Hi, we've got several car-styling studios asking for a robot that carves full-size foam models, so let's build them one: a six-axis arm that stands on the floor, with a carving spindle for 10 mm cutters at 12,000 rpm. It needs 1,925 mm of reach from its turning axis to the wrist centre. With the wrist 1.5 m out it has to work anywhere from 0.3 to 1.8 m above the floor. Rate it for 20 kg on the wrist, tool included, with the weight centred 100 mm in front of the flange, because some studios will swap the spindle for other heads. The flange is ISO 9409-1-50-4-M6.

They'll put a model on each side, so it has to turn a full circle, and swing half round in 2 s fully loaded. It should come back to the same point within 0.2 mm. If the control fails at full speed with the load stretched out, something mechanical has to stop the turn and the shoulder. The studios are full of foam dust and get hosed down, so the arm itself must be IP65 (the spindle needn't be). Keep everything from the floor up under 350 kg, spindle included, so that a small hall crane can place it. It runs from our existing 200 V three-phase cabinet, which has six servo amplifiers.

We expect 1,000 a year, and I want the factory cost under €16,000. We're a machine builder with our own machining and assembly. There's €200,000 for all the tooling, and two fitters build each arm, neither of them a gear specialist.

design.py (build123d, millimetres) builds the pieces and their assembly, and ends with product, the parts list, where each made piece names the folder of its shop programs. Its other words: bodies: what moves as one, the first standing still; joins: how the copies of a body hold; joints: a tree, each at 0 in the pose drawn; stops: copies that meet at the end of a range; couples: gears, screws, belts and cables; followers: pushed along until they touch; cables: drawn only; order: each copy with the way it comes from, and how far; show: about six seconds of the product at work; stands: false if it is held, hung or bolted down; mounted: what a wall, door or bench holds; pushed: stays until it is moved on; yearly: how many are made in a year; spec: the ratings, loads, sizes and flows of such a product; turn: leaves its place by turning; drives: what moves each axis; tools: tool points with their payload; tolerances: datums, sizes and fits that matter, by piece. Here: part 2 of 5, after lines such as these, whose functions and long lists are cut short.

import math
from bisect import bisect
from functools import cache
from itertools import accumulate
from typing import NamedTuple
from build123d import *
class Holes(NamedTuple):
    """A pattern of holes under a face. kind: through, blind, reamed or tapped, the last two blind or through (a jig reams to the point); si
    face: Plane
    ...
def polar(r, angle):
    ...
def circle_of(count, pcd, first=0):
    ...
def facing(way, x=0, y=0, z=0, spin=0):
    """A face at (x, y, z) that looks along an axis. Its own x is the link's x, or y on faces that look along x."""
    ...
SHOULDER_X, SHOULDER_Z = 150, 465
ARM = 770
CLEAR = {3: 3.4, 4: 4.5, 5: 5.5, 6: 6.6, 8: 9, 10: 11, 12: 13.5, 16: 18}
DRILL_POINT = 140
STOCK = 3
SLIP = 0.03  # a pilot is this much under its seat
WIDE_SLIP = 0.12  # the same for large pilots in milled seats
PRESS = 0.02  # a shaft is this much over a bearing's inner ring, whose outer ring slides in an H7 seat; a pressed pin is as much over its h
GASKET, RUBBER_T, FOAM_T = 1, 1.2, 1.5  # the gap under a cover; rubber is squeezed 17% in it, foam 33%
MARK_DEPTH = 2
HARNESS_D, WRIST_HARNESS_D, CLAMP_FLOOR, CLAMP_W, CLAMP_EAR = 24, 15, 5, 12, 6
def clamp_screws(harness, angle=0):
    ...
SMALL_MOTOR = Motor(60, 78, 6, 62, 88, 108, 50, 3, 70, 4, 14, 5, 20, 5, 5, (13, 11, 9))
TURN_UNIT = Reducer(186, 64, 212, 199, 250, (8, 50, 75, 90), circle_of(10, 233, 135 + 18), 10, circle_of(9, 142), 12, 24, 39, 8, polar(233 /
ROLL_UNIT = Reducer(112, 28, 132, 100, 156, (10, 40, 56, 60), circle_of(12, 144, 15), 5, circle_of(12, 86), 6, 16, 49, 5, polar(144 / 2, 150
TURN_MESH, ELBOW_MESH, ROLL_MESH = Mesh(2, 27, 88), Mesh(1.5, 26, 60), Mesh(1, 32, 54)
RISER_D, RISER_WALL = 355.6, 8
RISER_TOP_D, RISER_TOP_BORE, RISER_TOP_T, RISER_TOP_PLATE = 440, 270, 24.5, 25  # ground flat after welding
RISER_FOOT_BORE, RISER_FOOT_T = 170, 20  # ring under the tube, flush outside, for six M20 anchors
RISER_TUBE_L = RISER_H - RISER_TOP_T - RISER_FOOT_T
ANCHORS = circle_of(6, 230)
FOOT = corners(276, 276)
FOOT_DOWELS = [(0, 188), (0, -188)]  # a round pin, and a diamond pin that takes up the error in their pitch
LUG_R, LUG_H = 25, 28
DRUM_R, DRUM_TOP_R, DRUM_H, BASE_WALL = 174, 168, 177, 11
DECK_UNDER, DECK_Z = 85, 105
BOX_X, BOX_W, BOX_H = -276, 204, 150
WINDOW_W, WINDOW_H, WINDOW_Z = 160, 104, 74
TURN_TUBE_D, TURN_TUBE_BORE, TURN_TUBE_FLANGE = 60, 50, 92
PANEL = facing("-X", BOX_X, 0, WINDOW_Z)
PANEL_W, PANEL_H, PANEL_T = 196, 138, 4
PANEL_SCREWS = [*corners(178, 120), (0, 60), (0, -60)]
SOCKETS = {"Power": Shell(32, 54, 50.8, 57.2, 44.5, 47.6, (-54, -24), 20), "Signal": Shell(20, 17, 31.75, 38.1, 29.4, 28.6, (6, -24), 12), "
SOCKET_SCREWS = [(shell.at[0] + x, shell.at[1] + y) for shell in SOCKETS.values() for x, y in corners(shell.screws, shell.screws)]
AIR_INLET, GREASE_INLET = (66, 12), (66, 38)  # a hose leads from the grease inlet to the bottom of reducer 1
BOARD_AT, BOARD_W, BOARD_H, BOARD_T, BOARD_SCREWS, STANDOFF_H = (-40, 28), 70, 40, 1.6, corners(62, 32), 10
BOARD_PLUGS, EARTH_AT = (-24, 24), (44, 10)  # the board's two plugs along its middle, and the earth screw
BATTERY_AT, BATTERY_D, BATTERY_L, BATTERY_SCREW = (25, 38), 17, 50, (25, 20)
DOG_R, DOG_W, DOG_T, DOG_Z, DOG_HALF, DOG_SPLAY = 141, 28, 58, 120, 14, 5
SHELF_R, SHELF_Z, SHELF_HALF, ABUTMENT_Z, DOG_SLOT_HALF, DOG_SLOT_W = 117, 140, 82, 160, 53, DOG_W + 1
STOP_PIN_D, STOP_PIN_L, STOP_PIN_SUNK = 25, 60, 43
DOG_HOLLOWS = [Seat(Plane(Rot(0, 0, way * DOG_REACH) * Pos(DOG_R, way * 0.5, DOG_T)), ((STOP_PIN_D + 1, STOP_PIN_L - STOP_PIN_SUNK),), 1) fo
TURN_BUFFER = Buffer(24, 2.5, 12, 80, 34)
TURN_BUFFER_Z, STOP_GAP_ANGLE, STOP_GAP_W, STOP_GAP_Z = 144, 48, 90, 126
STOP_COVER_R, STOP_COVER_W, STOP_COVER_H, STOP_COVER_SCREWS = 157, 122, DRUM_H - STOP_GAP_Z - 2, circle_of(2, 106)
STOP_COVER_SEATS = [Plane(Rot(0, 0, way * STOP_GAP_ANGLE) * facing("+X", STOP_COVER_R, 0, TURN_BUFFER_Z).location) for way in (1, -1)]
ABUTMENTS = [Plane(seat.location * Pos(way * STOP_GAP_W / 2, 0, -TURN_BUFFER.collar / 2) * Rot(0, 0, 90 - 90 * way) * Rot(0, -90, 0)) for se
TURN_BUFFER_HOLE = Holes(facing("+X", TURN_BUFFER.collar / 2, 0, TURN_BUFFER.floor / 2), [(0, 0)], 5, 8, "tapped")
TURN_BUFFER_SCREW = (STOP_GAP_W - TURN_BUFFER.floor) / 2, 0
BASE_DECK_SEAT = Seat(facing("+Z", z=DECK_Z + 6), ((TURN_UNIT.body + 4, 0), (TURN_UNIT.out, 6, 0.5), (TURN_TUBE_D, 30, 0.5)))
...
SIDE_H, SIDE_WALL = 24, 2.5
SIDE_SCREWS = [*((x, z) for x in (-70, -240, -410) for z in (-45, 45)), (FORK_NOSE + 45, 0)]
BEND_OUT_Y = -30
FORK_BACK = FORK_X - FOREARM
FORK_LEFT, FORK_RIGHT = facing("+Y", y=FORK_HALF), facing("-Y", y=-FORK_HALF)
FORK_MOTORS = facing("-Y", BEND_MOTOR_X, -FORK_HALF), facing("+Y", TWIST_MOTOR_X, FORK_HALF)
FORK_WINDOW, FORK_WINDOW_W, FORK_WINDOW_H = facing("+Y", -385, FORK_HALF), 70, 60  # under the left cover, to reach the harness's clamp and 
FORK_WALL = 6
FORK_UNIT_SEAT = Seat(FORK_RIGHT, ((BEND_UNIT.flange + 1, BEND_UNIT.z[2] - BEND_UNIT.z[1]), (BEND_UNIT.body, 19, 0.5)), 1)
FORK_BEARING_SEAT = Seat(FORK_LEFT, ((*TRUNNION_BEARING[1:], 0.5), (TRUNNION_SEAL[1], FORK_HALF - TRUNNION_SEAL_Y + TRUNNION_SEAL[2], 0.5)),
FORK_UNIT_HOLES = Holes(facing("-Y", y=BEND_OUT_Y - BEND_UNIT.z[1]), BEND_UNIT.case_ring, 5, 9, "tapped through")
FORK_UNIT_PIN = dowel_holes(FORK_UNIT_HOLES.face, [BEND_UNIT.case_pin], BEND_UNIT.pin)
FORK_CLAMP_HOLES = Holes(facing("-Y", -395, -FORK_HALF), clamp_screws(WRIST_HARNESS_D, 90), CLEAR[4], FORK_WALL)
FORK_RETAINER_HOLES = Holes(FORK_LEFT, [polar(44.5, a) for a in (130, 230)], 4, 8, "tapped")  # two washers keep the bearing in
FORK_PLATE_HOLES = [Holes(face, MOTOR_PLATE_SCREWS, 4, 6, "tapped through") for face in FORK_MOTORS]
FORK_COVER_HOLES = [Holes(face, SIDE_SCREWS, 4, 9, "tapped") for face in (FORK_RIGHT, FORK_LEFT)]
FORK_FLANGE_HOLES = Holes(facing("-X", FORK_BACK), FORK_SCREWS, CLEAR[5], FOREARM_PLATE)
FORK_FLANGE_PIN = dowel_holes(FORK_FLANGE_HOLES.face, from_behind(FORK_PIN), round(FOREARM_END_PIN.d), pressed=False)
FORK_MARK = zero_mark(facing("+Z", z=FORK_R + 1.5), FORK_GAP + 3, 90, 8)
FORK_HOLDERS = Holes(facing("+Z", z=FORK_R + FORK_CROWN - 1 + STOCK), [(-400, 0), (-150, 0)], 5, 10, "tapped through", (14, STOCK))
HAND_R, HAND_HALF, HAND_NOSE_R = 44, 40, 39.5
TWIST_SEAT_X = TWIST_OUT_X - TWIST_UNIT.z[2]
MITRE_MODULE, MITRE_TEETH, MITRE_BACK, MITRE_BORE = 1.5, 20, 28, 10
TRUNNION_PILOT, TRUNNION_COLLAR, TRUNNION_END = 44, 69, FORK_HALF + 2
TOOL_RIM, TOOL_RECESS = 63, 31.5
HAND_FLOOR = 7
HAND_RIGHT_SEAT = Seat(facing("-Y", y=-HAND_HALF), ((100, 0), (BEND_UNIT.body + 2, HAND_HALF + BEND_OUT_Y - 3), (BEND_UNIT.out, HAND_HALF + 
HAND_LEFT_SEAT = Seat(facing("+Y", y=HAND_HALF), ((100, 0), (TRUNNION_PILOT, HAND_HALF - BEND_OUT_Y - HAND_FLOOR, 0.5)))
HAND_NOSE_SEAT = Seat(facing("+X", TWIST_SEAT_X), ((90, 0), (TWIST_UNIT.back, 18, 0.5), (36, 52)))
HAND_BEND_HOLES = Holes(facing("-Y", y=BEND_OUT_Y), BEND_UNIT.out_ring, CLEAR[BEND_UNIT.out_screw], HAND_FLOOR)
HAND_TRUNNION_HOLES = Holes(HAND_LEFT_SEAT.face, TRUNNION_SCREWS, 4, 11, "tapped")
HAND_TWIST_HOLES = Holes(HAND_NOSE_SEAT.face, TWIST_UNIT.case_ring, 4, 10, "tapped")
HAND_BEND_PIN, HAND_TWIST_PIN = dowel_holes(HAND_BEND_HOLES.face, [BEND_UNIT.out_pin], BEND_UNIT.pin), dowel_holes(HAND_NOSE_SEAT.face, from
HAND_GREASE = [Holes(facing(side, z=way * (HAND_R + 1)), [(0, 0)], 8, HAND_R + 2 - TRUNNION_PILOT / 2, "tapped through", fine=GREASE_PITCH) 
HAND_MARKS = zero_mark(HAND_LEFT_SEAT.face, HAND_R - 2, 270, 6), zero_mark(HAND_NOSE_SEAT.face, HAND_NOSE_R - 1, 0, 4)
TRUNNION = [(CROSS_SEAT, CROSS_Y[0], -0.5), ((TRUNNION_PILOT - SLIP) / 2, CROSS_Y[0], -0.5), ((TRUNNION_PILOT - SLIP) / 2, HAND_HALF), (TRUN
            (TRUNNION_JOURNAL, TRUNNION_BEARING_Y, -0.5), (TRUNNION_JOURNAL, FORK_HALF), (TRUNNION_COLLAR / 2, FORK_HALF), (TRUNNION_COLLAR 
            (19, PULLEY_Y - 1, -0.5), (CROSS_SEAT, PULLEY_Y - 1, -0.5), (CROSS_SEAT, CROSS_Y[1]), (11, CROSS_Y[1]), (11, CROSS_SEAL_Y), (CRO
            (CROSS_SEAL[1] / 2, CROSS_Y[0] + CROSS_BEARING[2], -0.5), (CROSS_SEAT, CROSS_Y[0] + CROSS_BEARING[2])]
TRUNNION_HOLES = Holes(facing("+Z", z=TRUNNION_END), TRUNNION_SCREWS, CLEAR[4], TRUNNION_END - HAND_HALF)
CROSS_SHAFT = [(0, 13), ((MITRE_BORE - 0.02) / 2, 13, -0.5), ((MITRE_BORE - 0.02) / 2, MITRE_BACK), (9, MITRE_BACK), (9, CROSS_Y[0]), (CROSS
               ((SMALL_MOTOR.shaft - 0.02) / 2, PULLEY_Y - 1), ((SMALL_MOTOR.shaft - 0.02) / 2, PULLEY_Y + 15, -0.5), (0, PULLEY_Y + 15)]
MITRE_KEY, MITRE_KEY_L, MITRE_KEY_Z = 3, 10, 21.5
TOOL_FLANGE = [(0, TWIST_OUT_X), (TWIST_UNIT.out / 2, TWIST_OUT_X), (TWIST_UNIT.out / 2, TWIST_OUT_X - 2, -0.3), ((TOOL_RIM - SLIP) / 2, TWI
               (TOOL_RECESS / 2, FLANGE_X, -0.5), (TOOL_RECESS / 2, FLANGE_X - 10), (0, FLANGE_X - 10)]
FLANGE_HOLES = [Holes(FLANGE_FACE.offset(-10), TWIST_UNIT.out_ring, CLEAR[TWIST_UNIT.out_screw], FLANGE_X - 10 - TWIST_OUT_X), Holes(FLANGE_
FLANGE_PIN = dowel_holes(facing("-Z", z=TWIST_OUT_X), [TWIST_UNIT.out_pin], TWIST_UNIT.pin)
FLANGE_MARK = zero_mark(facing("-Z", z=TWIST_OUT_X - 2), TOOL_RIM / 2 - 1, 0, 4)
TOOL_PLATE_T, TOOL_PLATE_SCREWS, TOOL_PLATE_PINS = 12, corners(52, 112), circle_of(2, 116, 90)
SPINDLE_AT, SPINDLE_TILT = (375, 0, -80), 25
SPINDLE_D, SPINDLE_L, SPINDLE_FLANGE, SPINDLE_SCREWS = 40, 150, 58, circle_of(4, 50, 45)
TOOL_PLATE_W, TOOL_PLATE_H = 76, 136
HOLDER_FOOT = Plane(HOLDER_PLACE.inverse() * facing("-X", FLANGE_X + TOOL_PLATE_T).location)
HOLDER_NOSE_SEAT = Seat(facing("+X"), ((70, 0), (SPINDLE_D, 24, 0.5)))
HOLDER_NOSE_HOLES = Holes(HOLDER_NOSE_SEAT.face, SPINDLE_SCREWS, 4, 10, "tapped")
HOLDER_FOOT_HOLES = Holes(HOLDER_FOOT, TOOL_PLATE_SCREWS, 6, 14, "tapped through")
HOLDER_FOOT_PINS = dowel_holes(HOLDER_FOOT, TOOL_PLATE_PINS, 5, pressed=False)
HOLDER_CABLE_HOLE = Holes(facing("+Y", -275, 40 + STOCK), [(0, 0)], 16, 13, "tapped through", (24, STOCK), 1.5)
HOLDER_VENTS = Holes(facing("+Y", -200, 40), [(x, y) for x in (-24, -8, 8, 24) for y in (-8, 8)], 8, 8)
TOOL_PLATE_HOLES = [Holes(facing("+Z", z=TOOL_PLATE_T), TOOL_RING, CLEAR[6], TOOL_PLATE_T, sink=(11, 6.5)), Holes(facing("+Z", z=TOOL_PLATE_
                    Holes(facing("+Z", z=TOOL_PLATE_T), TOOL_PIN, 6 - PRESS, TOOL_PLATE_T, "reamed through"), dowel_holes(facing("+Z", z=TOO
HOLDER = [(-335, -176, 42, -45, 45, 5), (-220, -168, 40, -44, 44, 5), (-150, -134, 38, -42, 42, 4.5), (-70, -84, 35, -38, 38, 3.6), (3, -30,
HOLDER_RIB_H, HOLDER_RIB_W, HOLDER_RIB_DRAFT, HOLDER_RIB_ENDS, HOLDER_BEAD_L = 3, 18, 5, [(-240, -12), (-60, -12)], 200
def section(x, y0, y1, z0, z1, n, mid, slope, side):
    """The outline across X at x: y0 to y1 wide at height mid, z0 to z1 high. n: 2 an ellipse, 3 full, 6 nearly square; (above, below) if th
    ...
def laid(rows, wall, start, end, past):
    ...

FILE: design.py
def body(rows, wall=0.0, start=None, end=None, side=0, past=1.0, draft=1.5, at=Plane.XY):
    """A smooth solid along X through rows (x, y0, y1, z0, z1, n, mid); n and mid may be left off; mid = z0 (a flat bottom) is for solid bodies with square or dome ends only.
    start, end: (depth, "dome", "y", "z" or "flat") closes that end inside the first or last x, round or with an edge radius, and the next row lies further in than depth; None cuts it square and leaves it open.
    With wall: the room inside, which runs past an open end. side: 1 or -1 gives only what lies above or below mid; a room then reaches 1 past it, so that a half shell is the one less the other. at: where X, Y and Z lie."""
    rows = [(*r[:6], r[6] - side * bool(wall)) for r in laid(rows, wall, start, end, past)]
    near = [(rows[max(k - 1, 0)], rows[min(k + 1, len(rows) - 1)]) for k in range(len(rows))]
    steep = [min(math.hypot(1, max(abs(b[1] - a[1]), abs(b[2] - a[2])) / (b[0] - a[0])), 4) for a, b in near]
    return Solid.make_loft([at * section(*r, math.tan(math.radians(draft)) * s, side) for r, s in zip(rows, steep)])


# ---------------------------------------------------------------- features
def half_section(profile):
    """The face of (r, z) points; a third number rounds that corner, or chamfers it if negative."""
    with BuildSketch() as sketch:
        Polygon(*[p[:2] for p in profile], align=None)
        for r, z, size in (p for p in profile if len(p) > 2):
            corner = sketch.vertices().sort_by_distance((r, z))[0]
            fillet(corner, size) if size > 0 else chamfer(corner, -size)
    return sketch.face()


def turned(profile, face=Plane.XY, mode=Mode.ADD):
    """Revolves a half section about the face's z."""
    revolve(face.location * Plane.XZ.location * half_section(profile), Axis(face.origin, face.z_dir), mode=mode)


def tube(outside, inside, z0, z1, face=Plane.XY, mode=Mode.ADD):
    turned([(inside / 2, z0), (outside / 2, z0), (outside / 2, z1), (inside / 2, z1)], face, mode)


def pad(face, width, height, radius, z0, z1, draft=0.0, mode=Mode.ADD):
    """A rounded rectangle from z0 to z1 over a face, which narrows toward z1 by the draft."""
    with BuildSketch(face.offset(z0)) as outline:
        RectangleRounded(width, height, radius) if radius else Rectangle(width, height)
    extrude(outline.sketch, z1 - z0, taper=draft, mode=mode)


def bore(*seats):
    for seat in seats:
        profile, top = [(0, seat.above)], seat.above
        for d, depth, *lead in seat.steps:
            mouth = min(top, 0)
            profile += [(d / 2 + lead[0], top), (d / 2 + lead[0], mouth), (d / 2, mouth - lead[0])] if lead else [(d / 2, top)]
            profile.append((d / 2, top := -depth))
        turned(list(dict.fromkeys([*profile, (0, top)])), seat.face, Mode.SUBTRACT)


def drilled_depth(holes):
    """How deep the full diameter of the drill goes."""
    return holes.depth + (2 if "through" in holes.kind else 3 * holes.pitch if holes.kind == "tapped" else holes.kind == "reamed")


def drill(*patterns):
    for holes in patterns:
        r, deep = holes.d / 2, drilled_depth(holes)
        core = r - (holes.pitch / 2 if holes.kind == "tapped" else 0.1 * (holes.kind == "reamed"))
        mouth = [(holes.sink[0] / 2, 1), (holes.sink[0] / 2, -holes.sink[1]), (r, -holes.sink[1])] if holes.sink else [(r, 1)]
        floor = [(r, -holes.depth), (core, -holes.depth)] if core < r else []
        point = core / math.tan(math.radians(DRILL_POINT / 2))
        tool = Solid.revolve(Plane.XZ * half_section([(0, 1), *mouth, *floor, (core, -deep), (0, -deep - point)]), 360, Axis.Z)
        add([tool.moved(spot) for spot in spots(holes.face, holes.at)], mode=Mode.SUBTRACT)


def notch(*marks):
    for mark in marks:
        with BuildSketch(mark.face.offset(-MARK_DEPTH)) as floor:
            SlotCenterToCenter(mark.length, 0.2)
        extrude(floor.sketch, MARK_DEPTH + 3, taper=-45, mode=Mode.SUBTRACT)


def arc_bar(z, half, width):
    """A round-ended bar along the dog's circle, about +x."""
    with BuildSketch(Plane.XY.offset(z)) as bar:
        SlotArc(CenterArc((0, 0), DOG_R, -half, 2 * half, mode=Mode.PRIVATE), width)
    return bar.sketch.face()


def face_off(face, size=1200):
    """Takes away all that stands over a face."""
    pad(face, size, size, 0, 0, 400, mode=Mode.SUBTRACT)


def spots(face, points, lift=0):
    return [face.location * Pos(x, y, lift) for x, y in points]


def hull_of(a, ra, b, rb):
    """The outline round two circles."""
    apart, way = math.dist(a, b), math.degrees(math.atan2(b[1] - a[1], b[0] - a[0]))
    spread = math.degrees(math.acos((ra - rb) / apart))
    on = lambda centre, r, angle: Vector(centre) + Vector(polar(r, way + angle))
    with BuildSketch() as sketch:
        with BuildLine():
            ThreePointArc(on(a, ra, spread), on(a, ra, 180), on(a, ra, -spread))
            Line(on(a, ra, -spread), on(b, rb, -spread))
            ThreePointArc(on(b, rb, -spread), on(b, rb, 0), on(b, rb, spread))
            Line(on(b, rb, spread), on(a, ra, spread))
        make_face()
    return sketch.face()


# ---------------------------------------------------------------- base
@cache
def base_skin():
    rim, pilot = TURN_UNIT.body / 2 - 1, TURN_UNIT.out / 2 - STOCK
    with BuildPart() as skin:
        turned([(0, -STOCK), (DRUM_R, -STOCK), (DRUM_TOP_R, DRUM_H, 4), (DRUM_TOP_R - BASE_WALL, DRUM_H, 3), (DRUM_TOP_R - BASE_WALL - 2, DECK_Z - 1, 6),
                (rim + 1, DECK_Z - 1, 3), (rim, DECK_Z + 6 + STOCK), (pilot, DECK_Z + 6 + STOCK), (pilot - 1, DECK_Z + STOCK), (0, DECK_Z + STOCK)])
        for x, y in FOOT:
            extrude(Pos(0, 0, -STOCK) * hull_of((0.6 * x, 0.6 * y), 52, (x, y), LUG_R), LUG_H + 2 * STOCK, dir=(0, 0, 1), taper=2)
        for x, y in FOOT_DOWELS:
            extrude(Pos(0, 0, -STOCK) * hull_of((x, 0.8 * y), 26, (x, y), 15), BASE_DOWEL_HOLES.depth + STOCK, dir=(0, 0, 1), taper=2)
        add(base_box())
        extrude(deck_sector(SHELF_R, -SHELF_HALF, SHELF_HALF), SHELF_Z - DECK_Z + 2, dir=(0, 0, 1), taper=2)  # the stop's shelf
        for seat, way in zip(STOP_COVER_SEATS, (1, -1)):
            extrude(deck_sector(TURN_UNIT.flange / 2 + 2, way * (STOP_GAP_ANGLE + 8), way * (SHELF_HALF - 2)), ABUTMENT_Z - DECK_Z + 2, dir=(0, 0, 1), taper=2)
            sill = facing("+Z", seat.origin.X, seat.origin.Y, STOP_GAP_Z, way * STOP_GAP_ANGLE)
            pad(sill, 120, STOP_GAP_W - 2 * STOCK - 2, 0, 0, 60, -1.5, Mode.SUBTRACT)
            pad(Plane(sill.location * Pos(STOCK + 11, 0, 0)), 20, STOP_COVER_W + 20, 0, 0, 60, -1.5, Mode.SUBTRACT)
        extrude(arc_bar(DOG_Z + STOCK, DOG_SLOT_HALF, DOG_SLOT_W - 2 * STOCK), SHELF_Z - DOG_Z, dir=(0, 0, 1), taper=-2, mode=Mode.SUBTRACT)
    return skin.part


def deck_sector(inside, start, end):
    """A piece of the deck from a radius out into the drum's wall, between two angles."""
    with BuildSketch(Plane.XY.offset(DECK_Z - 2)) as sector:
        Polygon((0, 0), *(polar(2 * DRUM_R, angle) for angle in sorted((start, (start + end) / 2, end))), align=None)
        Circle(DRUM_TOP_R - 4, mode=Mode.INTERSECT)
        Circle(inside, mode=Mode.SUBTRACT)
    return sector.sketch.face()


def base_box():
    with BuildPart() as box:
        pad(facing("+Z", BOX_X + 76), 163, BOX_W, 8, -STOCK, BOX_H, 1.2)
        fillet(box.faces().sort_by(Axis.Z)[-1].edges(), 4)
        tube(2 * DRUM_TOP_R - BASE_WALL, 0, DECK_UNDER, DRUM_H, mode=Mode.SUBTRACT)
    return box.part


@cache
def base_room():
    inside, centre = DRUM_R - BASE_WALL, TURN_TUBE_D / 2 - STOCK
    with BuildPart() as room:
        pad(facing("-X", 0, 0, WINDOW_Z), BOX_W - 22, BOX_H - 20, 10, 120, -BOX_X - 18)
        tube(2 * DRUM_TOP_R + 4, 0, DECK_UNDER - 4, DRUM_H, mode=Mode.SUBTRACT)
        pad(PANEL, WINDOW_W, WINDOW_H, 10, -20, 8)
        turned([(0, -STOCK), (inside, -STOCK), (inside - 4, DECK_UNDER + 7, 8), (91, DECK_UNDER + 7, 3), (90, DECK_UNDER - STOCK), (centre, DECK_UNDER - STOCK), (centre, DECK_Z + STOCK), (0, DECK_Z + STOCK)])
        turned([(BASE_LAND_D / 2, -STOCK - 1), (DRUM_R + 2, -STOCK - 1), (DRUM_R + 2, BASE_LAND_TOP, 4), (BASE_LAND_D / 2, BASE_LAND_TOP, 4)], mode=Mode.SUBTRACT)
    return room.part


def make_base():
    with BuildPart() as base:
        add(base_skin())
        add(base_room(), mode=Mode.SUBTRACT)
        face_off(facing("-Z"))
        face_off(PANEL)
        bore(BASE_DECK_SEAT, BASE_UNDER_SEAT, BASE_COVER_SEAT)
        extrude(arc_bar(DOG_Z, DOG_SLOT_HALF, DOG_SLOT_W), SHELF_Z - DOG_Z + 1, dir=(0, 0, 1), mode=Mode.SUBTRACT)
        for seat, abutment in zip(STOP_COVER_SEATS, ABUTMENTS):
            for face, width in ((seat, STOP_COVER_W + 20), (abutment, STOP_GAP_W)):
                pad(Plane(Pos(0, 0, STOP_GAP_Z + 30 - TURN_BUFFER_Z) * face.location), width, 60, 0, 0, 2 * STOCK, mode=Mode.SUBTRACT)
        drill(BASE_CLAMP_HOLES, BASE_DRAIN, DOG_DRAIN, *BASE_STOP_HOLES, BASE_GREASE, BASE_EARTH, BASE_COVER_HOLES, BASE_FOOT_HOLES, BASE_DOWEL_HOLES, BASE_DECK_HOLES, BASE_DECK_PIN, BASE_TUBE_HOLES, BASE_PANEL_HOLES)
        notch(BASE_MARK)
    return base.part


def dog_outline():
    """Its ends are splayed, so that they stand square to a buffer that is half crushed."""
    with BuildSketch() as outline:
        Circle(DOG_R + DOG_W / 2)
        Circle(DOG_R - DOG_W / 2, mode=Mode.SUBTRACT)
        for way in (1, -1):
            with Locations(Pos(polar(DOG_R, way * DOG_HALF)) * Rot(0, 0, way * (DOG_HALF + DOG_SPLAY)) * Pos(0, -way * DOG_R / 2)):
                Rectangle(DOG_R, DOG_R, mode=Mode.INTERSECT)
        fillet(outline.vertices(), 0.5)
    return outline.face()


def make_stop_dog():
    with BuildPart() as dog:
        extrude(dog_outline(), DOG_T, dir=(0, 0, 1))
        bore(*DOG_HOLLOWS)
    return dog.part


def turn_buffer_profile():
    d, wall, floor, height, collar = TURN_BUFFER
    return [(0, 0), (collar / 2, 0, -0.5), (collar / 2, floor, -0.5), (d / 2, floor, -0.5), (d / 2, height, -0.3), (d / 2 - wall, height, -0.5), (d / 2 - wall, floor), (0, floor)]


def make_turn_buffer():
    with BuildPart() as buffer:
        turned(turn_buffer_profile())
        drill(TURN_BUFFER_HOLE)
    return buffer.part


# ---------------------------------------------------------------- turret
UPRIGHT = Plane((0, 0, 0), (0, 0, 1), (0, 1, 0))
ACROSS = Plane((0, 0, 0), (0, -1, 0), (0, 0, 1))
EAR = facing("+Y", SHOULDER_X, 0, SHOULDER_Z)


def turret_disc():
    with BuildPart() as disc:
        extrude(Pos(0, 0, DISC_Z + 26) * hull_of((0, 0), DISC_R, polar(TURN_MESH.apart, TURN_MOTOR_ANGLE), 85), DISC_TOP - DISC_Z - 26, dir=(0, 0, 1))
        with BuildSketch(Plane.YZ):  # the top falls to both sides, for draft
            Polygon((-200, DISC_TOP - 6), (0, DISC_TOP - 0.5), (200, DISC_TOP - 6), (200, 300), (-200, 300), align=None)
        extrude(amount=220, both=True, mode=Mode.SUBTRACT)
        fillet([e for e in disc.edges() if e.bounding_box().min.Z > DISC_TOP - 10 and e.bounding_box().size.Y > 1], 9)
        turned([(0, DISC_Z + 26), (DISC_R - 6, DISC_Z + 26), (DISC_R + 32, DISC_Z + 56), (DISC_R + 32, 300), (0, 300)], mode=Mode.INTERSECT)
        tube(2 * DISC_R, 0, DISC_Z - STOCK, DISC_Z + 40)
    return disc.part


def turret_lug():
    """Between the two stop faces, with their stock, and down to the disc; it is drafted both ways from the parting."""
    seat = facing("-Y", SHOULDER_X, 0, SHOULDER_Z)
    rear, front = ([tuple(seat.to_local_coords(face.from_local_coords((r - STOP_R, 0, over))))[:2] for r, over in ((STOP_R / 2, STOCK), (STOP_RING[1], STOCK), (STOP_RING[1], -6))] for face in STOP_FACES)
    foot = DISC_TOP - 10 - SHOULDER_Z
    with BuildPart() as lug:
        with BuildSketch(seat) as outline:
            Polygon(*rear, (rear[1][0], foot), (front[1][0], foot), *front[::-1], align=None)
            Circle(STOP_RING[0], mode=Mode.SUBTRACT)
            fillet(outline.vertices(), 4)
        extrude(outline.sketch, BUFFER.d / 2 + 3 - BUFFER_Y, taper=1.5)
        extrude(outline.sketch, -20, taper=8)
    return lug.part


def arm_reliefs(wall=0):
    """Two scoops in disc and duct, along the lower arm's flanks as they lie at the end of each buffer's stroke"""
    near, far = LOWER_ARM[3:5]
    for angle, way, flank in zip(STOP_ANGLES, (1, -1), (4, 3)):
        arm = Pos(SHOULDER_X, 0, SHOULDER_Z) * Rot(0, angle - way * STOP_STROKE - 90, 0)
        along = Vector(far[0] - near[0], 0, far[flank] - near[flank]) * way
        deep, side = STOP_CLEAR + wall, (near[2] - near[1]) / 2 + STOP_CLEAR + wall
        with BuildSketch(Plane(arm * Plane((near[0], (near[1] + near[2]) / 2, near[flank]), (0, 1, 0), along).location)) as scoop:
            Polygon((-90, -90), (side + 3, -90), (side, deep - 0.02 * side), (-90, deep + 2), align=None)
            fillet(scoop.vertices().sort_by_distance((side, deep))[0], 25 + wall)
        extrude(scoop.sketch, 280, both=True, mode=Mode.SUBTRACT)


@cache
def turret_skin():
    with BuildPart() as skin:
        add(body(PILLAR, end=(124, "z"), draft=3, at=UPRIGHT))
        turned([(0, EAR_SEAT_Y - STOCK), (114, EAR_SEAT_Y - STOCK), (116, 0), (112, EAR_Y, 6), (0, EAR_Y)], EAR)
        turned([(0, -60), (31, -60), (28, STOCK), (0, STOCK)], ENTRY)
        add(turret_lug())
        add(body(DUCT, start=(44, "dome"), draft=0, at=ACROSS))
        add(turret_disc())
        arm_reliefs()
        turned([(0, EAR_MOTOR_Y + STOCK), (92, EAR_MOTOR_Y + STOCK, 4), (95, EAR_Y + 1), (0, EAR_Y + 1)], EAR, Mode.SUBTRACT)
        turned([(0, EAR_MOTOR_Y - EAR_WALL), (88, EAR_MOTOR_Y - EAR_WALL, 4), (90, EAR_SEAT_Y - STOCK - 1), (0, EAR_SEAT_Y - STOCK - 1)], EAR, Mode.SUBTRACT)
    return skin.part


@cache
def turret_room():
    floor = TURN_MOTOR_Z + 4
    with BuildPart() as duct:
        add(body([(z, x0 + 12, x1 - 13, 3, y1 - 12, n, 14) for z, x0, x1, _, y1, n, _ in PILLAR[:4]], draft=5, at=UPRIGHT))
        tube(250, 0, -20, 130, EAR, Mode.SUBTRACT)
        turned([(0, -60), (22, -60), (22, -13), (ENTRY_D / 2 - STOCK, -13), (ENTRY_D / 2 - STOCK, STOCK), (0, STOCK)], ENTRY)
        add(body([(-34, -26, 84, 250, 300, 3), (0, -36, 94, 250, 307, 3.2), (60, -30, 92, 250, 305, 3.4), (130, 8, 86, 250, 302, 3.8), (166, 24, 80, 250, 300, 4)], start=(24, "dome"), draft=0, at=ACROSS))
        face_off(facing("-Z", z=floor))
    with BuildPart() as room:
        turned([(DOG_R, DISC_Z - STOCK), (DISC_R - 9, DISC_Z - STOCK), (DISC_R - 9, DISC_TOP - 19, 6), (132, DISC_TOP - 19, 6), (132, DISC_Z + 14), (DOG_R, DISC_Z + 6)])  # its lip keeps the dog down
        turned([(0, -STOP_PIN_SUNK - 14), (26, -STOP_PIN_SUNK - 14, 8), (29, 6), (0, 6)], Plane(spots(TURRET_STOP_HOLE.face, TURRET_STOP_HOLE.at)[0]), Mode.SUBTRACT)
        tube(88, 0, -90, 0, TURN_MOTOR, Mode.SUBTRACT)
        turned([(0, DISC_Z - STOCK), (96, DISC_Z - STOCK), (96, TURN_BEARING_Z + 4, 4), (61, TURN_BEARING_Z + 4), (60, TURN_BEARING_Z - STOCK), (47, TURN_BEARING_Z - STOCK),
                (47, TURN_BEARING_Z + 7), (30, TURN_BEARING_Z + 12), (30, floor + 4), (0, floor + 4)])
        add(duct.part)
        arm_reliefs(8)
        pad(Plane(DUCT_FACE.location * Pos(DUCT_WINDOW)), DUCT_W, DUCT_H, 10, -20, STOCK)
    return room.part


def make_turret():
    with BuildPart() as turret:
        add(turret_skin())
        add(turret_room(), mode=Mode.SUBTRACT)
        face_off(facing("-Z", z=DISC_Z))
        face_off(DUCT_FACE)
        side, corner = TURRET_MOTOR_PAD
        pad(TURN_MOTOR, side, side, corner, 0, 60, mode=Mode.SUBTRACT)
        bore(TURRET_TURN_SEAT, TURRET_BEARING_SEAT, TURRET_PINION_SEAT, EAR_CASE_SEAT, EAR_MOTOR_SEAT, TURRET_ENTRY_SEAT)
        for face in STOP_PADS:
            pad(face, STOP_PAD_L, 2 * (EAR_SEAT_Y - BUFFER_Y), 0, 0, 2 * STOCK, mode=Mode.SUBTRACT)
        drill(TURRET_CASE_HOLES, TURRET_CASE_PIN, TURRET_STOP_HOLE, TURRET_MOTOR_HOLES, EAR_CASE_HOLES, EAR_CASE_PIN, EAR_MOTOR_HOLES, TURRET_DUCT_HOLES, *EAR_STOP_HOLES, EAR_EYE, TURRET_GREASE, EAR_GREASE, TURRET_LIFTING)
        notch(TURRET_MARK, EAR_MARK)
    return turret.part


def buffer_profile():
    """The rim spreads the force on the arm's lug."""
    d, wall, floor, height, collar = BUFFER
    return [(0, 0), (d / 2, 0, -0.5), (d / 2, height - BUFFER_RIM, -0.5), (collar / 2, height - BUFFER_RIM, -0.5), (collar / 2, height, -0.5), (d / 2 - wall, height, -0.5), (d / 2 - wall, floor), (0, floor)]


def make_buffer():
    with BuildPart() as buffer:
        turned(buffer_profile())
        drill(BUFFER_HOLE)
    return buffer.part


# ---------------------------------------------------------------- lower arm
ARM_ENDS = dict(start=(121, "y"), end=(90, "y"), draft=1.2)
ARM_AXES = facing("+Y"), facing("+Y", ARM)


@cache
def lower_arm_skin():
    shoulder, elbow = ARM_AXES
    with BuildPart() as skin:
        add(body(LOWER_ARM, **ARM_ENDS))
        turned([(0, COVER_Y - STOCK), (COVER_D / 2, COVER_Y - STOCK), (COVER_D / 2 + 3, -130), (111, -100), (110, ARM_SHOULDER_Y + 22 + STOCK), (0, ARM_SHOULDER_Y + 22 + STOCK)], shoulder)
        turned([(0, CAP_Y - STOCK), (CAP_D / 2, CAP_Y - STOCK), (CAP_D / 2 + 2, -140), (85, -130), (84, ARM_HUB_Y + STOCK), (0, ARM_HUB_Y + STOCK)], elbow)
        with BuildSketch() as lug:  # the stop's
            Polygon((104, -82), (STOP_R + 56, -82), (STOP_R + 26, STOP_LUG_Y), (STOP_RING[0] - 2, STOP_LUG_Y), (STOP_RING[0] - 4, -50), (104, -50), align=None)
            fillet(lug.vertices().group_by(Axis.Y)[-1], 3)
        extrude(lug.sketch, STOP_LUG_W / 2, both=True, taper=2)
    return skin.part


@cache
def lower_arm_room():
    """The hollow between the two hubs' plates and cover rims."""
    shoulder, elbow = ARM_AXES
    low, top = ARM_SHOULDER_Y - ARM_PLATE, ARM_ELBOW_Y - ARM_TOP_PLATE
    with BuildPart() as room:
        add(body(LOWER_ARM, ARM_WALL, **ARM_ENDS))
        turned([(0, low - STOCK), (76, low - STOCK), (80, low + 4), (104, low + 12), (104, -30), (0, -30)], shoulder, Mode.SUBTRACT)
        turned([(0, top - STOCK), (57, top - STOCK), (70, top + 8), (88, top + 12), (88, -80), (0, -80)], elbow, Mode.SUBTRACT)
        pad(facing("+Y", STOP_R, -96), 90, 260, 0, 0, 50, -20, Mode.SUBTRACT)  # a rib takes the lug's moment to the front and rear walls
        pad(ARM_CLAMP.offset(-ARM_CLAMP_WALL), HARNESS_D + 36, CLAMP_W + 6, 4, 0, 10, -20, Mode.SUBTRACT)
        for port, way, _ in ARM_GREASE:  # a rib round each grease way
            tube(18, 0, -0.7 * way.depth, 0, port.face, Mode.SUBTRACT)
        tube(COVER_D, 0, -200, COVER_Y + 15, shoulder, Mode.SUBTRACT)
        tube(CAP_D - 4, 0, -200, CAP_Y + 15, elbow, Mode.SUBTRACT)
        tube(150, 0, COVER_Y - STOCK, COVER_Y + 25, shoulder)
        tube(112, 0, CAP_Y - STOCK, CAP_Y + 25, elbow)
        turned([(0, top - 10), (17, top - 10), (17, ARM_ELBOW_Y + STOCK), (57, ARM_ELBOW_Y + STOCK), (57, ARM_ELBOW_Y + 6 + STOCK), (73, ARM_ELBOW_Y + 6 + STOCK), (73, ARM_HUB_Y + STOCK), (0, ARM_HUB_Y + STOCK)], elbow)
        turned([(0, ARM_SHOULDER_Y + STOCK), (77, ARM_SHOULDER_Y + STOCK), (77, ARM_SHOULDER_Y + 6 + STOCK), (93, ARM_SHOULDER_Y + 6 + STOCK), (93, ARM_SHOULDER_Y + 22 + STOCK), (0, ARM_SHOULDER_Y + 22 + STOCK)], shoulder)
    return room.part


def make_lower_arm():
    with BuildPart() as arm:
        add(lower_arm_skin())
        add(lower_arm_room(), mode=Mode.SUBTRACT)
        bore(ARM_SHOULDER_SEAT, ARM_SHOULDER_INSIDE, ARM_ELBOW_SEAT, ARM_ELBOW_INSIDE)
        drill(ARM_EARTH, ARM_SHOULDER_HOLES, ARM_SHOULDER_PIN, ARM_COVER_HOLES, ARM_ELBOW_HOLES, ARM_ELBOW_PIN, ARM_TUBE_HOLES, ARM_CAP_HOLES, *ARM_HOLDERS, ARM_CLAMP_HOLES, *ARM_SERVICE, *ARM_GREASE[0], *ARM_GREASE[1])
        notch(*ARM_MARKS)
    return arm.part


# ---------------------------------------------------------------- elbow housing
ELBOW_AXIS, BARREL_AXIS = facing("+Y"), facing("+Y", z=-BARREL_DROP)

@cache
def elbow_skin():
    seat = ELBOW_SEAT_Y - STOCK
    with BuildPart() as skin:
        for y, r, drop in ((seat, 94, 0), (seat / 2, 112, 15), (0, BARREL_R, BARREL_DROP)):
            with BuildSketch(facing("+Y", 0, y, -drop, 90)):
                Circle(r)
        loft()
        turned([(0, 0), (BARREL_R, 0), (RIM_R, RIM_Y + STOCK), (0, RIM_Y + STOCK)], BARREL_AXIS)
        turned([(0, 20), (NOSE_R, 20), (NOSE_R, NOSE_X + STOCK), (0, NOSE_X + STOCK)], ALONG)
        turned([(0, seat), (95, seat), (97, -100), (0, -100)], ELBOW_AXIS, Mode.SUBTRACT)
    return skin.part


@cache
def elbow_room():
    floor, seat = ELBOW_MOTOR_Y + STOCK, ELBOW_SEAT_Y - STOCK
    with BuildPart() as room:
        turned([(0, 50), (NOSE_R - 6, 50), (NOSE_R - 6, NOSE_X + STOCK), (0, NOSE_X + STOCK)], ALONG)
        with BuildSketch(facing("+X", NOSE_X - ELBOW_NOSE_HOLES.depth)):  # the nose's flange, notched for motor 4
            Circle(NOSE_R)
            Circle(52, mode=Mode.SUBTRACT)
            Rectangle(NOSE_R + 2, 84, align=(Align.MIN, Align.CENTER), mode=Mode.SUBTRACT)
        extrude(amount=30, mode=Mode.SUBTRACT)
        tube(206, 0, -100, floor, ELBOW_AXIS, Mode.SUBTRACT)
        turned([(0, floor), (BARREL_R - ELBOW_WALL, floor, 4), (RIM_R - ELBOW_WALL, RIM_Y + STOCK), (0, RIM_Y + STOCK)], BARREL_AXIS)
        for spot in spots(RIM, CUP_SCREWS):
            turned([(0, -22), (7, -22, 5), (7, 10), (0, 10)], Plane(spot), Mode.SUBTRACT)
        for spot in spots(ELBOW_SERVICE.face, ELBOW_SERVICE.at):
            turned([(0, -ELBOW_SERVICE.depth), (6, -ELBOW_SERVICE.depth), (9, 0), (0, 0)], Plane(spot), Mode.SUBTRACT)
        turned([(0, seat), (70, seat), (70, floor - 17, 3), (40, floor - 17), (39, ELBOW_BEARING_Y - STOCK), (29, ELBOW_BEARING_Y - STOCK), (29, ELBOW_BEARING_Y + 4), (19, ELBOW_BEARING_Y + 8), (19, floor + 1), (0, floor + 1)], ELBOW_AXIS)
    return room.part


def make_elbow_housing():
    with BuildPart() as housing:
        add(elbow_skin())
        add(elbow_room(), mode=Mode.SUBTRACT)
        face_off(ELBOW_NOSE_HOLES.face)
        turned([((NOSE_SPIGOT - WIDE_SLIP) / 2, NOSE_X - 3), (NOSE_R + 2, NOSE_X - 3), (NOSE_R + 2, NOSE_X + 1), ((NOSE_SPIGOT - WIDE_SLIP) / 2, NOSE_X + 1)], ALONG, Mode.SUBTRACT)
        side, corner = ELBOW_MOTOR_PAD
        pad(ELBOW_MOTOR, side, side, corner, 0, 20, mode=Mode.SUBTRACT)
        bore(ELBOW_CASE_SEAT, ELBOW_BEARING_SEAT, ELBOW_RIM_SEAT, ELBOW_MOTOR_SEAT)
        drill(ELBOW_CASE_HOLES, ELBOW_CASE_PIN, ELBOW_MOTOR_HOLES, ELBOW_CUP_HOLES, ELBOW_NOSE_HOLES, ELBOW_NOSE_PIN, ELBOW_FLOOR_HOLES, ELBOW_GREASE, ELBOW_BRACKET_HOLES, ELBOW_HOLDER, ELBOW_SERVICE, *ELBOW_PORTS)
        notch(ELBOW_MARK)
    return housing.part


def make_roll_housing():
    with BuildPart() as housing:
        turned(ROLL_HOUSING, ALONG)
        bore(ROLL_PINION_SEAT)
        drill(ROLL_MOTOR_HOLES, ROLL_CASE_HOLES, ROLL_CASE_PIN, ROLL_NOSE_PIN, ROLL_HOUSING_HOLES, ROLL_GREASE, ROLL_GREASE_WAY)
        notch(ROLL_MARK)
    return housing.part


# ---------------------------------------------------------------- forearm
@cache
def forearm_skin():
    flange = FORK_X - FOREARM_PLATE
    with BuildPart() as skin:
        turned([(0, FOREARM_X - STOCK), (FOREARM_ROOT_R, FOREARM_X - STOCK), (FOREARM_ROOT_R, FOREARM_X + 22, 4), (68, FOREARM_X + 30, 12), (57, flange - STOCK - 1, 2), (FORK_FLANGE_D / 2, flange - STOCK),
                (FORK_FLANGE_D / 2, FORK_X + STOCK), (0, FORK_X + STOCK)], ALONG)
    return skin.part


@cache
def forearm_room():
    pilot, plate, (inner, outer) = ROLL_UNIT.out / 2 - STOCK, ROLL_OUT_X + FOREARM_PLATE, (d / 2 for d in FOREARM_LAND)
    with BuildPart() as room:
        turned([(0, FOREARM_X - STOCK), (pilot, FOREARM_X - STOCK), (pilot, ROLL_OUT_X - STOCK), (12, ROLL_OUT_X - STOCK), (12, plate - 1), (inner - 1, plate - 1), (inner + 1, plate + 2), (outer - 2, plate + 2),
                (outer, plate - 1), (62, plate - 1, 5), (51.5, FORK_X - 23), (FORK_PILOT / 2 - 2.5, FORK_X - 14), (FORK_PILOT / 2 - 2.5, FORK_X + STOCK), (0, FORK_X + STOCK)], ALONG)
    return room.part


def make_forearm():
    plate = ROLL_OUT_X + FOREARM_PLATE
    with BuildPart() as forearm:
        add(forearm_skin())
        add(forearm_room(), mode=Mode.SUBTRACT)
        tube(FOREARM_LAND[1], 0, plate, plate + STOCK, ALONG, Mode.SUBTRACT)
        bore(FOREARM_ROOT_SEAT, FOREARM_END_SEAT)
        drill(FOREARM_ROOT_HOLES, FOREARM_ROOT_PIN, FOREARM_END_HOLES, FOREARM_END_PIN, *FOREARM_GREASE)
        notch(FOREARM_MARK)
    return forearm.part


# ---------------------------------------------------------------- wrist fork
def pill(r, crown, half):
    """A crowned bar with round ends between the fork's nose and its rear."""
    with BuildSketch(Plane.YZ.offset(FORK_NOSE)) as half_bar:
        with BuildLine():
            Polyline((-half, r), (-half, 0), (half, 0), (half, r))
            Bezier((half, r), (0, r + 2 * crown), (-half, r))
        make_face()
    top = half_bar.sketch.face()
    with BuildPart() as bar:
        for half_face in (top, top.rotate(Axis.X, 180)):
            extrude(half_face, math.copysign(FORK_NOSE + FORK_LENGTH, -half_face.normal_at().X))
        revolve(top, Axis((FORK_NOSE, 0, 0), (0, 1, 0)), 180)
        revolve(Pos(FORK_NOSE - FORK_LENGTH, 0, 0) * top.rotate(Axis.Y, 180), Axis((-FORK_LENGTH, 0, 0), (0, 1, 0)), 180)
    return bar.part


@cache
def fork_skin():
    flange = FORK_BACK + FOREARM_PLATE
    with BuildPart() as skin:
        add(pill(FORK_R, FORK_CROWN, FORK_HALF + 4.5))
        with BuildSketch(Plane.YZ):  # stock on the sides, with draft
            Polygon((FORK_HALF + 4, 0), (FORK_HALF + 2, 70), (80, 70), (80, -70), (FORK_HALF + 2, -70), align=None)
            mirror(about=Plane.YZ)
        extrude(amount=500, both=True, mode=Mode.SUBTRACT)
        turned([(0, FORK_BACK - 7), (FORK_FLANGE_D / 2, FORK_BACK - 7), (FORK_FLANGE_D / 2, flange + STOCK - 1, 2), (59, flange + STOCK, 3), (55, flange + 16, 20), (49, -FORK_LENGTH - 10), (0, -FORK_LENGTH - 10)], ALONG)
        for side in ("+Z", "-Z"):
            pad(facing(side, 100 - THROAT), 200, 2 * FORK_GAP, 12, 0, 70, -1.5, Mode.SUBTRACT)
    return skin.part


@cache
def fork_room():
    with BuildPart() as room:
        add(pill(FORK_R - 7, FORK_CROWN, FORK_HALF - FORK_WALL))
        for holes in FORK_COVER_HOLES:
            for spot in spots(holes.face, holes.at):
                tube(12, 0, -16, 0, Plane(spot), Mode.SUBTRACT)
        face_off(facing("+X", -THROAT - 9))
        tube(86, 0, FORK_BACK - 7, -FORK_LENGTH, ALONG)
        for face in FORK_MOTORS:
            pad(Plane(face.location * Pos(-5, 0, 0)), 80, 66, 6, -10, 5)
            tube(56, 0, FORK_WALL - 2 * FORK_HALF - 1.5, -FORK_HALF, face)  # room for the encoder's cap
        pad(FORK_WINDOW, FORK_WINDOW_W, FORK_WINDOW_H, 10, -10, 5)
        for face in (FORK_LEFT, FORK_RIGHT):
            tube(66, 0, -20, 5, face)
    return room.part


def make_wrist_fork():
    with BuildPart() as fork:
        add(fork_skin())
        add(fork_room(), mode=Mode.SUBTRACT)
        for face in (FORK_LEFT, FORK_RIGHT):
            pad(Plane(face.location * Pos(-FORK_LENGTH / 2, 0, 0)), FORK_LENGTH + 2 * FORK_R + 20, 130, 0, 0, 20, mode=Mode.SUBTRACT)
            tube(130, 0, 0, 20, Plane(face.location * Pos(FORK_NOSE, 0, 0)), Mode.SUBTRACT)
        face_off(facing("-X", FORK_BACK - 4))
        tube(FORK_FLANGE_D + 4, FORK_PILOT - WIDE_SLIP, FORK_BACK - 5, FORK_BACK, ALONG, Mode.SUBTRACT)
        tube(FORK_FLANGE_D + 4, FORK_NECK_D, FORK_BACK + FOREARM_PLATE, FORK_BACK + FOREARM_PLATE + 6, ALONG, Mode.SUBTRACT)
        bore(FORK_UNIT_SEAT, FORK_BEARING_SEAT)
        drill(FORK_UNIT_HOLES, FORK_UNIT_PIN, FORK_RETAINER_HOLES, *FORK_PLATE_HOLES, *FORK_COVER_HOLES, FORK_CLAMP_HOLES, FORK_FLANGE_HOLES, FORK_FLANGE_PIN, FORK_HOLDERS)
        notch(FORK_MARK)
    return fork.part


# ---------------------------------------------------------------- hand
@cache
def hand_skin():
    side = HAND_HALF + STOCK
    with BuildPart() as skin:
        turned([(0, -side), (HAND_R - 1, -side), (HAND_R + 1, 0, 400), (HAND_R - 1, side), (0, side)], facing("+Y"))
        tube(2 * HAND_NOSE_R, 0, 0, TWIST_SEAT_X + STOCK, ALONG)
    return skin.part


@cache
def hand_room():
    side, nose = HAND_HALF + STOCK, TWIST_SEAT_X + STOCK
    with BuildPart() as room:
        tube(TRUNNION_PILOT - 2 * STOCK, 0, BEND_OUT_Y + HAND_FLOOR + STOCK, side, facing("+Y"))
        turned([(0, 0), (15, 0), (15, TWIST_SEAT_X - 15), (28, TWIST_SEAT_X - 15), (28, nose), (0, nose)], ALONG)
    return room.part


def make_hand():
    with BuildPart() as hand:
        add(hand_skin())
        add(hand_room(), mode=Mode.SUBTRACT)
        bore(HAND_RIGHT_SEAT, HAND_LEFT_SEAT, HAND_NOSE_SEAT)
        drill(HAND_BEND_HOLES, HAND_BEND_PIN, HAND_TRUNNION_HOLES, HAND_TWIST_HOLES, HAND_TWIST_PIN, *HAND_GREASE)
        notch(*HAND_MARKS)
    return hand.part


def make_trunnion():
    with BuildPart() as trunnion:
        turned(TRUNNION)
        drill(TRUNNION_HOLES)
    return trunnion.part


def key_seat(width, length, middle, shaft):
    """DIN 6885 A, on the +x side of a shaft along z."""
    with BuildSketch(facing("+X", shaft / 2 - 0.6 * width, 0, middle)) as slot:
        SlotOverall(length, width, rotation=90)
    extrude(slot.sketch, width, mode=Mode.SUBTRACT)


def key_length(motor):
    return 2 * ((motor.reach - motor.shoulder - 3) // 2)


def make_cross_shaft():
    with BuildPart() as shaft:
        turned(CROSS_SHAFT)
        key_seat(SMALL_MOTOR.key, key_length(SMALL_MOTOR), PULLEY_Y + 7.5, SMALL_MOTOR.shaft)
        key_seat(MITRE_KEY, MITRE_KEY_L, MITRE_KEY_Z, MITRE_BORE)
    return shaft.part


def make_tool_flange():
    with BuildPart() as flange:
        turned(TOOL_FLANGE)
        drill(*FLANGE_HOLES, FLANGE_PIN)
        notch(FLANGE_MARK)
    return flange.part


# ---------------------------------------------------------------- tool
def holder_ribs():
    corner, tip = map(Vector, HOLDER_RIB_ENDS)
    with BuildPart() as ribs:
        with BuildSketch():
            for end in tip, corner + Vector(polar(HOLDER_BEAD_L, SPINDLE_TILT - 90)):
                SlotCenterPoint((corner + end) / 2, end, HOLDER_RIB_W)
        extrude(amount=60, both=True, taper=HOLDER_RIB_DRAFT)
        add(body(HOLDER, -HOLDER_RIB_H, draft=2), mode=Mode.INTERSECT)
    return ribs.part


@cache
def holder_skin():
    with BuildPart() as skin:
        add(body(HOLDER, draft=2))
        add(holder_ribs())
        with BuildSketch(Plane(HOLDER_FOOT.location * Rot(90, 0, 0))):  # stock on the foot, with draft
            Polygon((-60, STOCK - 0.5), (0, STOCK + 1), (60, STOCK - 0.5), (60, 200), (-60, 200), align=None)
        extrude(amount=300, both=True, mode=Mode.SUBTRACT)
    return skin.part


@cache
def holder_room():
    with BuildPart() as room:
        add(body(HOLDER, 5, draft=0))
        face_off(HOLDER_FOOT.offset(-HOLDER_FOOT_HOLES.depth))
        face_off(facing("+X", -22))
        turned([(0, -13), (13, -13), (17, 0), (0, 0)], HOLDER_CABLE_HOLE.face, Mode.SUBTRACT)
        tube(SPINDLE_D - 2 * STOCK, 0, -30, STOCK, ALONG)
        pad(HOLDER_FOOT, 56, 90, 14, -20, STOCK + 1)
    return room.part


def make_spindle_holder():
    with BuildPart() as holder:
        add(holder_skin())
        add(holder_room(), mode=Mode.SUBTRACT)
        face_off(HOLDER_FOOT)
        bore(HOLDER_NOSE_SEAT)
        drill(HOLDER_NOSE_HOLES, HOLDER_FOOT_HOLES, HOLDER_FOOT_PINS, HOLDER_CABLE_HOLE, HOLDER_VENTS)
    return holder.part


def make_tool_plate():
    with BuildPart() as plate:
        pad(Plane.XY, TOOL_PLATE_W, TOOL_PLATE_H, 12, 0, TOOL_PLATE_T)
        tube(TOOL_RECESS - SLIP, 0, -4, 0)
        drill(*TOOL_PLATE_HOLES)
    return plate.part


# ---------------------------------------------------------------- moulded covers: z from the rim
class Cover(NamedTuple):
    outline: object  # gives the rim's outline, so far inside
    height: float
    draft: float
    edge: float
    wall: float
    screws: list
    outward: list  # the way in which each screw's flute opens


FLUTE_R, FLUTE_FLOOR, COLLAR_R = 4.5, 3, 3.7
GUIDE_WAY = math.degrees(math.atan2(GUIDE_ENDS[2][1] - GUIDE_ENDS[0][1], GUIDE_ENDS[2][0]))
MOTOR_CUP = Cover(lambda inset: Face(Wire.make_circle(RIM_R - inset)), CUP_H - GASKET, 3, CUP_EDGE, CUP_WALL, CUP_SCREWS, [45, 135, 225, 315])
SIDE_COVER = Cover(lambda inset: hull_of((-FORK_LENGTH, 0), FORK_R - inset, (FORK_NOSE, 0), FORK_R - inset), SIDE_H, 8, 8, SIDE_WALL, SIDE_SCREWS, [math.copysign(90, z) if z else 0 for _, z in SIDE_SCREWS])
GUIDE_COVER = Cover(lambda inset: hull_of(GUIDE_ENDS[0], GUIDE_ENDS[1] - inset, GUIDE_ENDS[2], GUIDE_ENDS[3] - inset), GUIDE_H, 4, 12, SIDE_WALL, GUIDE_SCREWS, [GUIDE_WAY + 90, GUIDE_WAY - 90] * 2)


def cover_form(cover, inset):
    """A cover's outside, or with its wall as the inset the room in it."""
    with BuildPart() as form:
        extrude(cover.outline(inset), cover.height - inset, dir=(0, 0, 1), taper=cover.draft)
        fillet(form.faces().sort_by(Axis.Z)[-1].edges(), cover.edge - inset)
        for screw, way in zip(cover.screws, cover.outward):
            flute = hull_of(screw, FLUTE_R + inset, offsets([screw], [polar(24, way)])[0], FLUTE_R + inset + 6)
            floor = -1 if inset else FLUTE_FLOOR
            extrude(Pos(0, 0, floor) * flute, cover.height + 2, dir=(0, 0, 1), taper=-1.5, mode=Mode.SUBTRACT)
        if cover is MOTOR_CUP:  # two sunk panels
            for x in (-26, 26):
                pad(facing("+Z", x, 0, cover.height), 20 + 2 * inset, 140 + 2 * inset, 4 + inset, -1.4 - inset, 1, -10, Mode.SUBTRACT)
    return form.part


def cover_outside(cover):
    with BuildPart() as outside:
        add(cover_form(cover, 0))
        with Locations(*cover.screws):  # a collar under each screw bears on the metal and sets the foam's squeeze
            Cone(COLLAR_R - 0.05, COLLAR_R, GASKET, align=(Align.CENTER, Align.CENTER, Align.MAX))
            Cone(CLEAR[4] / 2 + 0.05, CLEAR[4] / 2, GASKET, align=(Align.CENTER, Align.CENTER, Align.MAX), mode=Mode.SUBTRACT)
            Cone(CLEAR[4] / 2, CLEAR[4] / 2 + 0.1, FLUTE_FLOOR, align=(Align.CENTER, Align.CENTER, Align.MIN), mode=Mode.SUBTRACT)
    return outside.part


def moulded(cover):
    with BuildPart() as shell:
        add(cover_outside(cover))
        add(cover_form(cover, cover.wall), mode=Mode.SUBTRACT)
    return shell.part


def make_motor_cup():
    return moulded(MOTOR_CUP)


def make_side_cover():
    return moulded(SIDE_COVER)


def make_guide_cover():
    return moulded(GUIDE_COVER)


def gasket_for(cover):
    with BuildPart() as gasket:
        with BuildSketch() as band:
            add(cover.outline(0))
            add(cover.outline(5), mode=Mode.SUBTRACT)
            with Locations(*cover.screws):
                Circle(6.5)
            fillet([v for v in band.vertices() if any(abs(math.dist((v.X, v.Y), screw) - 6.5) < 0.01 for screw in cover.screws) and cover.outline(5).outer_wire().distance_to(v) < 0.01], 2)
            with Locations(*cover.screws):
                Circle(COLLAR_R + 0.1, mode=Mode.SUBTRACT)
        extrude(amount=FOAM_T)
    return gasket.part


def make_guide_gasket():
    return gasket_for(GUIDE_COVER)


def make_cup_gasket():
    return gasket_for(MOTOR_CUP)


def make_side_gasket():
    return gasket_for(SIDE_COVER)


# ---------------------------------------------------------------- riser
RISER_TOP_HOLES = [Holes(facing("+Z", z=RISER_TOP_T), FOOT, 16, RISER_TOP_T, "tapped through"), Holes(facing("+Z", z=RISER_TOP_T), FOOT_DOWELS, 12 - PRESS, 14, "reamed to the point")]


def make_riser_tube():
    with BuildPart() as riser:
        tube(RISER_D, RISER_D - 2 * RISER_WALL, 0, RISER_TUBE_L)
    return riser.part


def make_riser_top(machined=True):
    with BuildPart() as top:
        tube(RISER_TOP_D, RISER_TOP_BORE, 0, RISER_TOP_T if machined else RISER_TOP_PLATE)
        drill(*RISER_TOP_HOLES * machined)
    return top.part


def make_riser_foot():
    with BuildPart() as foot:
        with BuildSketch():
            Circle(RISER_D / 2)
            Circle(RISER_FOOT_BORE / 2, mode=Mode.SUBTRACT)
            with Locations(*ANCHORS):
                Circle(11, mode=Mode.SUBTRACT)
        extrude(amount=RISER_FOOT_T)
    return foot.part


# ---------------------------------------------------------------- cut sheet
def offsets(places, points):
    return [(x + dx, y + dy) for x, y in places for dx, dy in points]


def cut_holes(points, d):
    with Locations(*points):
        Circle(d / 2, mode=Mode.SUBTRACT)


def tapped_in(thickness, points, d):
    return Holes(facing("+Z", z=thickness), points, d, thickness, "tapped through")


LANE_SCREWS = [tuple(spot.position)[:2] for spot in spots(GUIDE_LANE, COUPLING_SCREWS + offsets([(SADDLE_X, 0)], clamp_screws(HARNESS_D, 90)))]
PANEL_HOLES = [tapped_in(PANEL_T, SOCKET_SCREWS, 3), tapped_in(PANEL_T, [BATTERY_SCREW, EARTH_AT], 4), Holes(facing("+Z", z=PANEL_T), offsets([BOARD_AT], BOARD_SCREWS), 4.2, PANEL_T, "reamed through")]
GUIDE_HOLES = [tapped_in(GUIDE_T, GUIDE_SCREWS + LANE_SCREWS + offsets([GUIDE_ENDS[2]], SLEEVE_SCREWS), 4)]
BRACKET_HOLES = Holes(facing("-Y", z=BRACKET_CLAMP_Z), clamp_screws(HARNESS_D), CLEAR[4], BRACKET_T)
MOTOR_PLATE_HOLES = [tapped_in(MOTOR_PLATE_T, circle_of(4, SMALL_MOTOR.pcd, 45), 4)]


def make_connector_plate(drilled=True):
    with BuildPart() as plate:
        with BuildSketch():
            RectangleRounded(PANEL_W, PANEL_H, 6)
            cut_holes(PANEL_SCREWS, CLEAR[5])
            for shell in SOCKETS.values():
                cut_holes([shell.at], shell.rear + 0.7)
            cut_holes([AIR_INLET, GREASE_INLET], 14.3)
        extrude(amount=PANEL_T)
        drill(*PANEL_HOLES * drilled)
    return plate.part


def make_connector_gasket():
    with BuildPart() as gasket:
        with BuildSketch():
            RectangleRounded(PANEL_W, PANEL_H, 6)
            RectangleRounded(WINDOW_W, WINDOW_H, 10, mode=Mode.SUBTRACT)
            cut_holes(PANEL_SCREWS, CLEAR[5])
        extrude(amount=RUBBER_T)
    return gasket.part


def make_duct_gasket():
    with BuildPart() as gasket:
        with BuildSketch():
            outline = Polygon((-36, -41), (42, -41), (42, 0), (30, 28), (-36, 6), align=None)
            fillet(outline.vertices(), 10)
            with Locations(DUCT_WINDOW):
                RectangleRounded(DUCT_W, DUCT_H, 10, mode=Mode.SUBTRACT)
            cut_holes(DUCT_SCREWS, CLEAR[5])
        extrude(amount=RUBBER_T)
    return gasket.part


def make_guide_plate(drilled=True):
    with BuildPart() as plate:
        with BuildSketch():
            add(GUIDE_COVER.outline(0))
            with Locations(DUCT_WINDOW):
                RectangleRounded(DUCT_W, DUCT_H, 10, mode=Mode.SUBTRACT)
            cut_holes([GUIDE_ENDS[2]], SLEEVE_D + 0.4)
            cut_holes(DUCT_SCREWS, CLEAR[5])
        extrude(amount=GUIDE_T)
        drill(*GUIDE_HOLES * drilled)
    return plate.part


def round_cover(d, holes, eye=0, thickness=COVER_T):
    with BuildPart() as cover:
        with BuildSketch():
            Circle(d / 2)
            cut_holes(holes.at, CLEAR[holes.d])
            if eye:
                cut_holes([(0, 0)], eye)
        extrude(amount=thickness)
    return cover.part


def make_base_cover():
    return round_cover(BASE_COVER_D, BASE_COVER_HOLES)


def make_base_gasket():
    return round_cover(BASE_COVER_D, BASE_COVER_HOLES, BASE_LAND_D, RUBBER_T)

def make_stop_cover():
    with BuildPart() as cover:
        with BuildSketch():
            with Locations((0, (STOP_GAP_Z + DRUM_H) / 2 - TURN_BUFFER_Z)):
                RectangleRounded(STOP_COVER_W, STOP_COVER_H, 4)
            cut_holes([*STOP_COVER_SCREWS, TURN_BUFFER_SCREW], CLEAR[5])
        extrude(amount=COVER_T)
    return cover.part


def make_shoulder_cover():
    return round_cover(COVER_D, ARM_COVER_HOLES, SLEEVE_D + 2 * SLEEVE_PLAY)


def make_shoulder_gasket():
    return round_cover(COVER_D, ARM_COVER_HOLES, ARM_SHOULDER_INSIDE.steps[1][0], RUBBER_T)


def make_sleeve_gasket():
    return round_cover(SLEEVE_FLANGE, tapped_in(GUIDE_T, SLEEVE_SCREWS, 4), SLEEVE_D + 0.4, RUBBER_T)


def make_cap_gasket():
    return round_cover(CAP_D, ARM_CAP_HOLES, ARM_ELBOW_INSIDE.steps[1][0], RUBBER_T)


def make_elbow_cap():
    return round_cover(CAP_D, ARM_CAP_HOLES)


def make_motor_plate(drilled=True):
    with BuildPart() as plate:
        with BuildSketch():
            RectangleRounded(126, 68, 5)
            cut_holes([(0, 0)], SMALL_MOTOR.pilot + 0.2)
            with Locations(*MOTOR_PLATE_SCREWS):  # slots to tension the belt
                SlotOverall(CLEAR[4] + 2 * MOTOR_SLIDE, CLEAR[4], mode=Mode.SUBTRACT)
        extrude(amount=MOTOR_PLATE_T)
        drill(*MOTOR_PLATE_HOLES * drilled)
    return plate.part


def make_harness_bracket():
    with BuildPart() as bracket:
        with BuildSketch(Plane.YZ) as angle:
            Polygon((0, 0), (BRACKET_FOOT, 0), (BRACKET_FOOT, BRACKET_T), (BRACKET_T, BRACKET_T), (BRACKET_T, BRACKET_H), (0, BRACKET_H), align=None)
            fillet(angle.vertices().sort_by_distance((0, 0))[0], 2 * BRACKET_T)
            fillet(angle.vertices().sort_by_distance((BRACKET_T, BRACKET_T))[0], BRACKET_T)
        extrude(amount=BRACKET_W / 2, both=True)
        drill(Holes(facing("+Z", z=BRACKET_T), BRACKET_SCREWS, CLEAR[4], BRACKET_T), BRACKET_HOLES)
    return bracket.part


def make_battery_board():
    with BuildPart() as board:
        with BuildSketch():
            Rectangle(BOARD_W, BOARD_H)
            cut_holes(BOARD_SCREWS, 3.2)
        extrude(amount=BOARD_T)
    return board.part
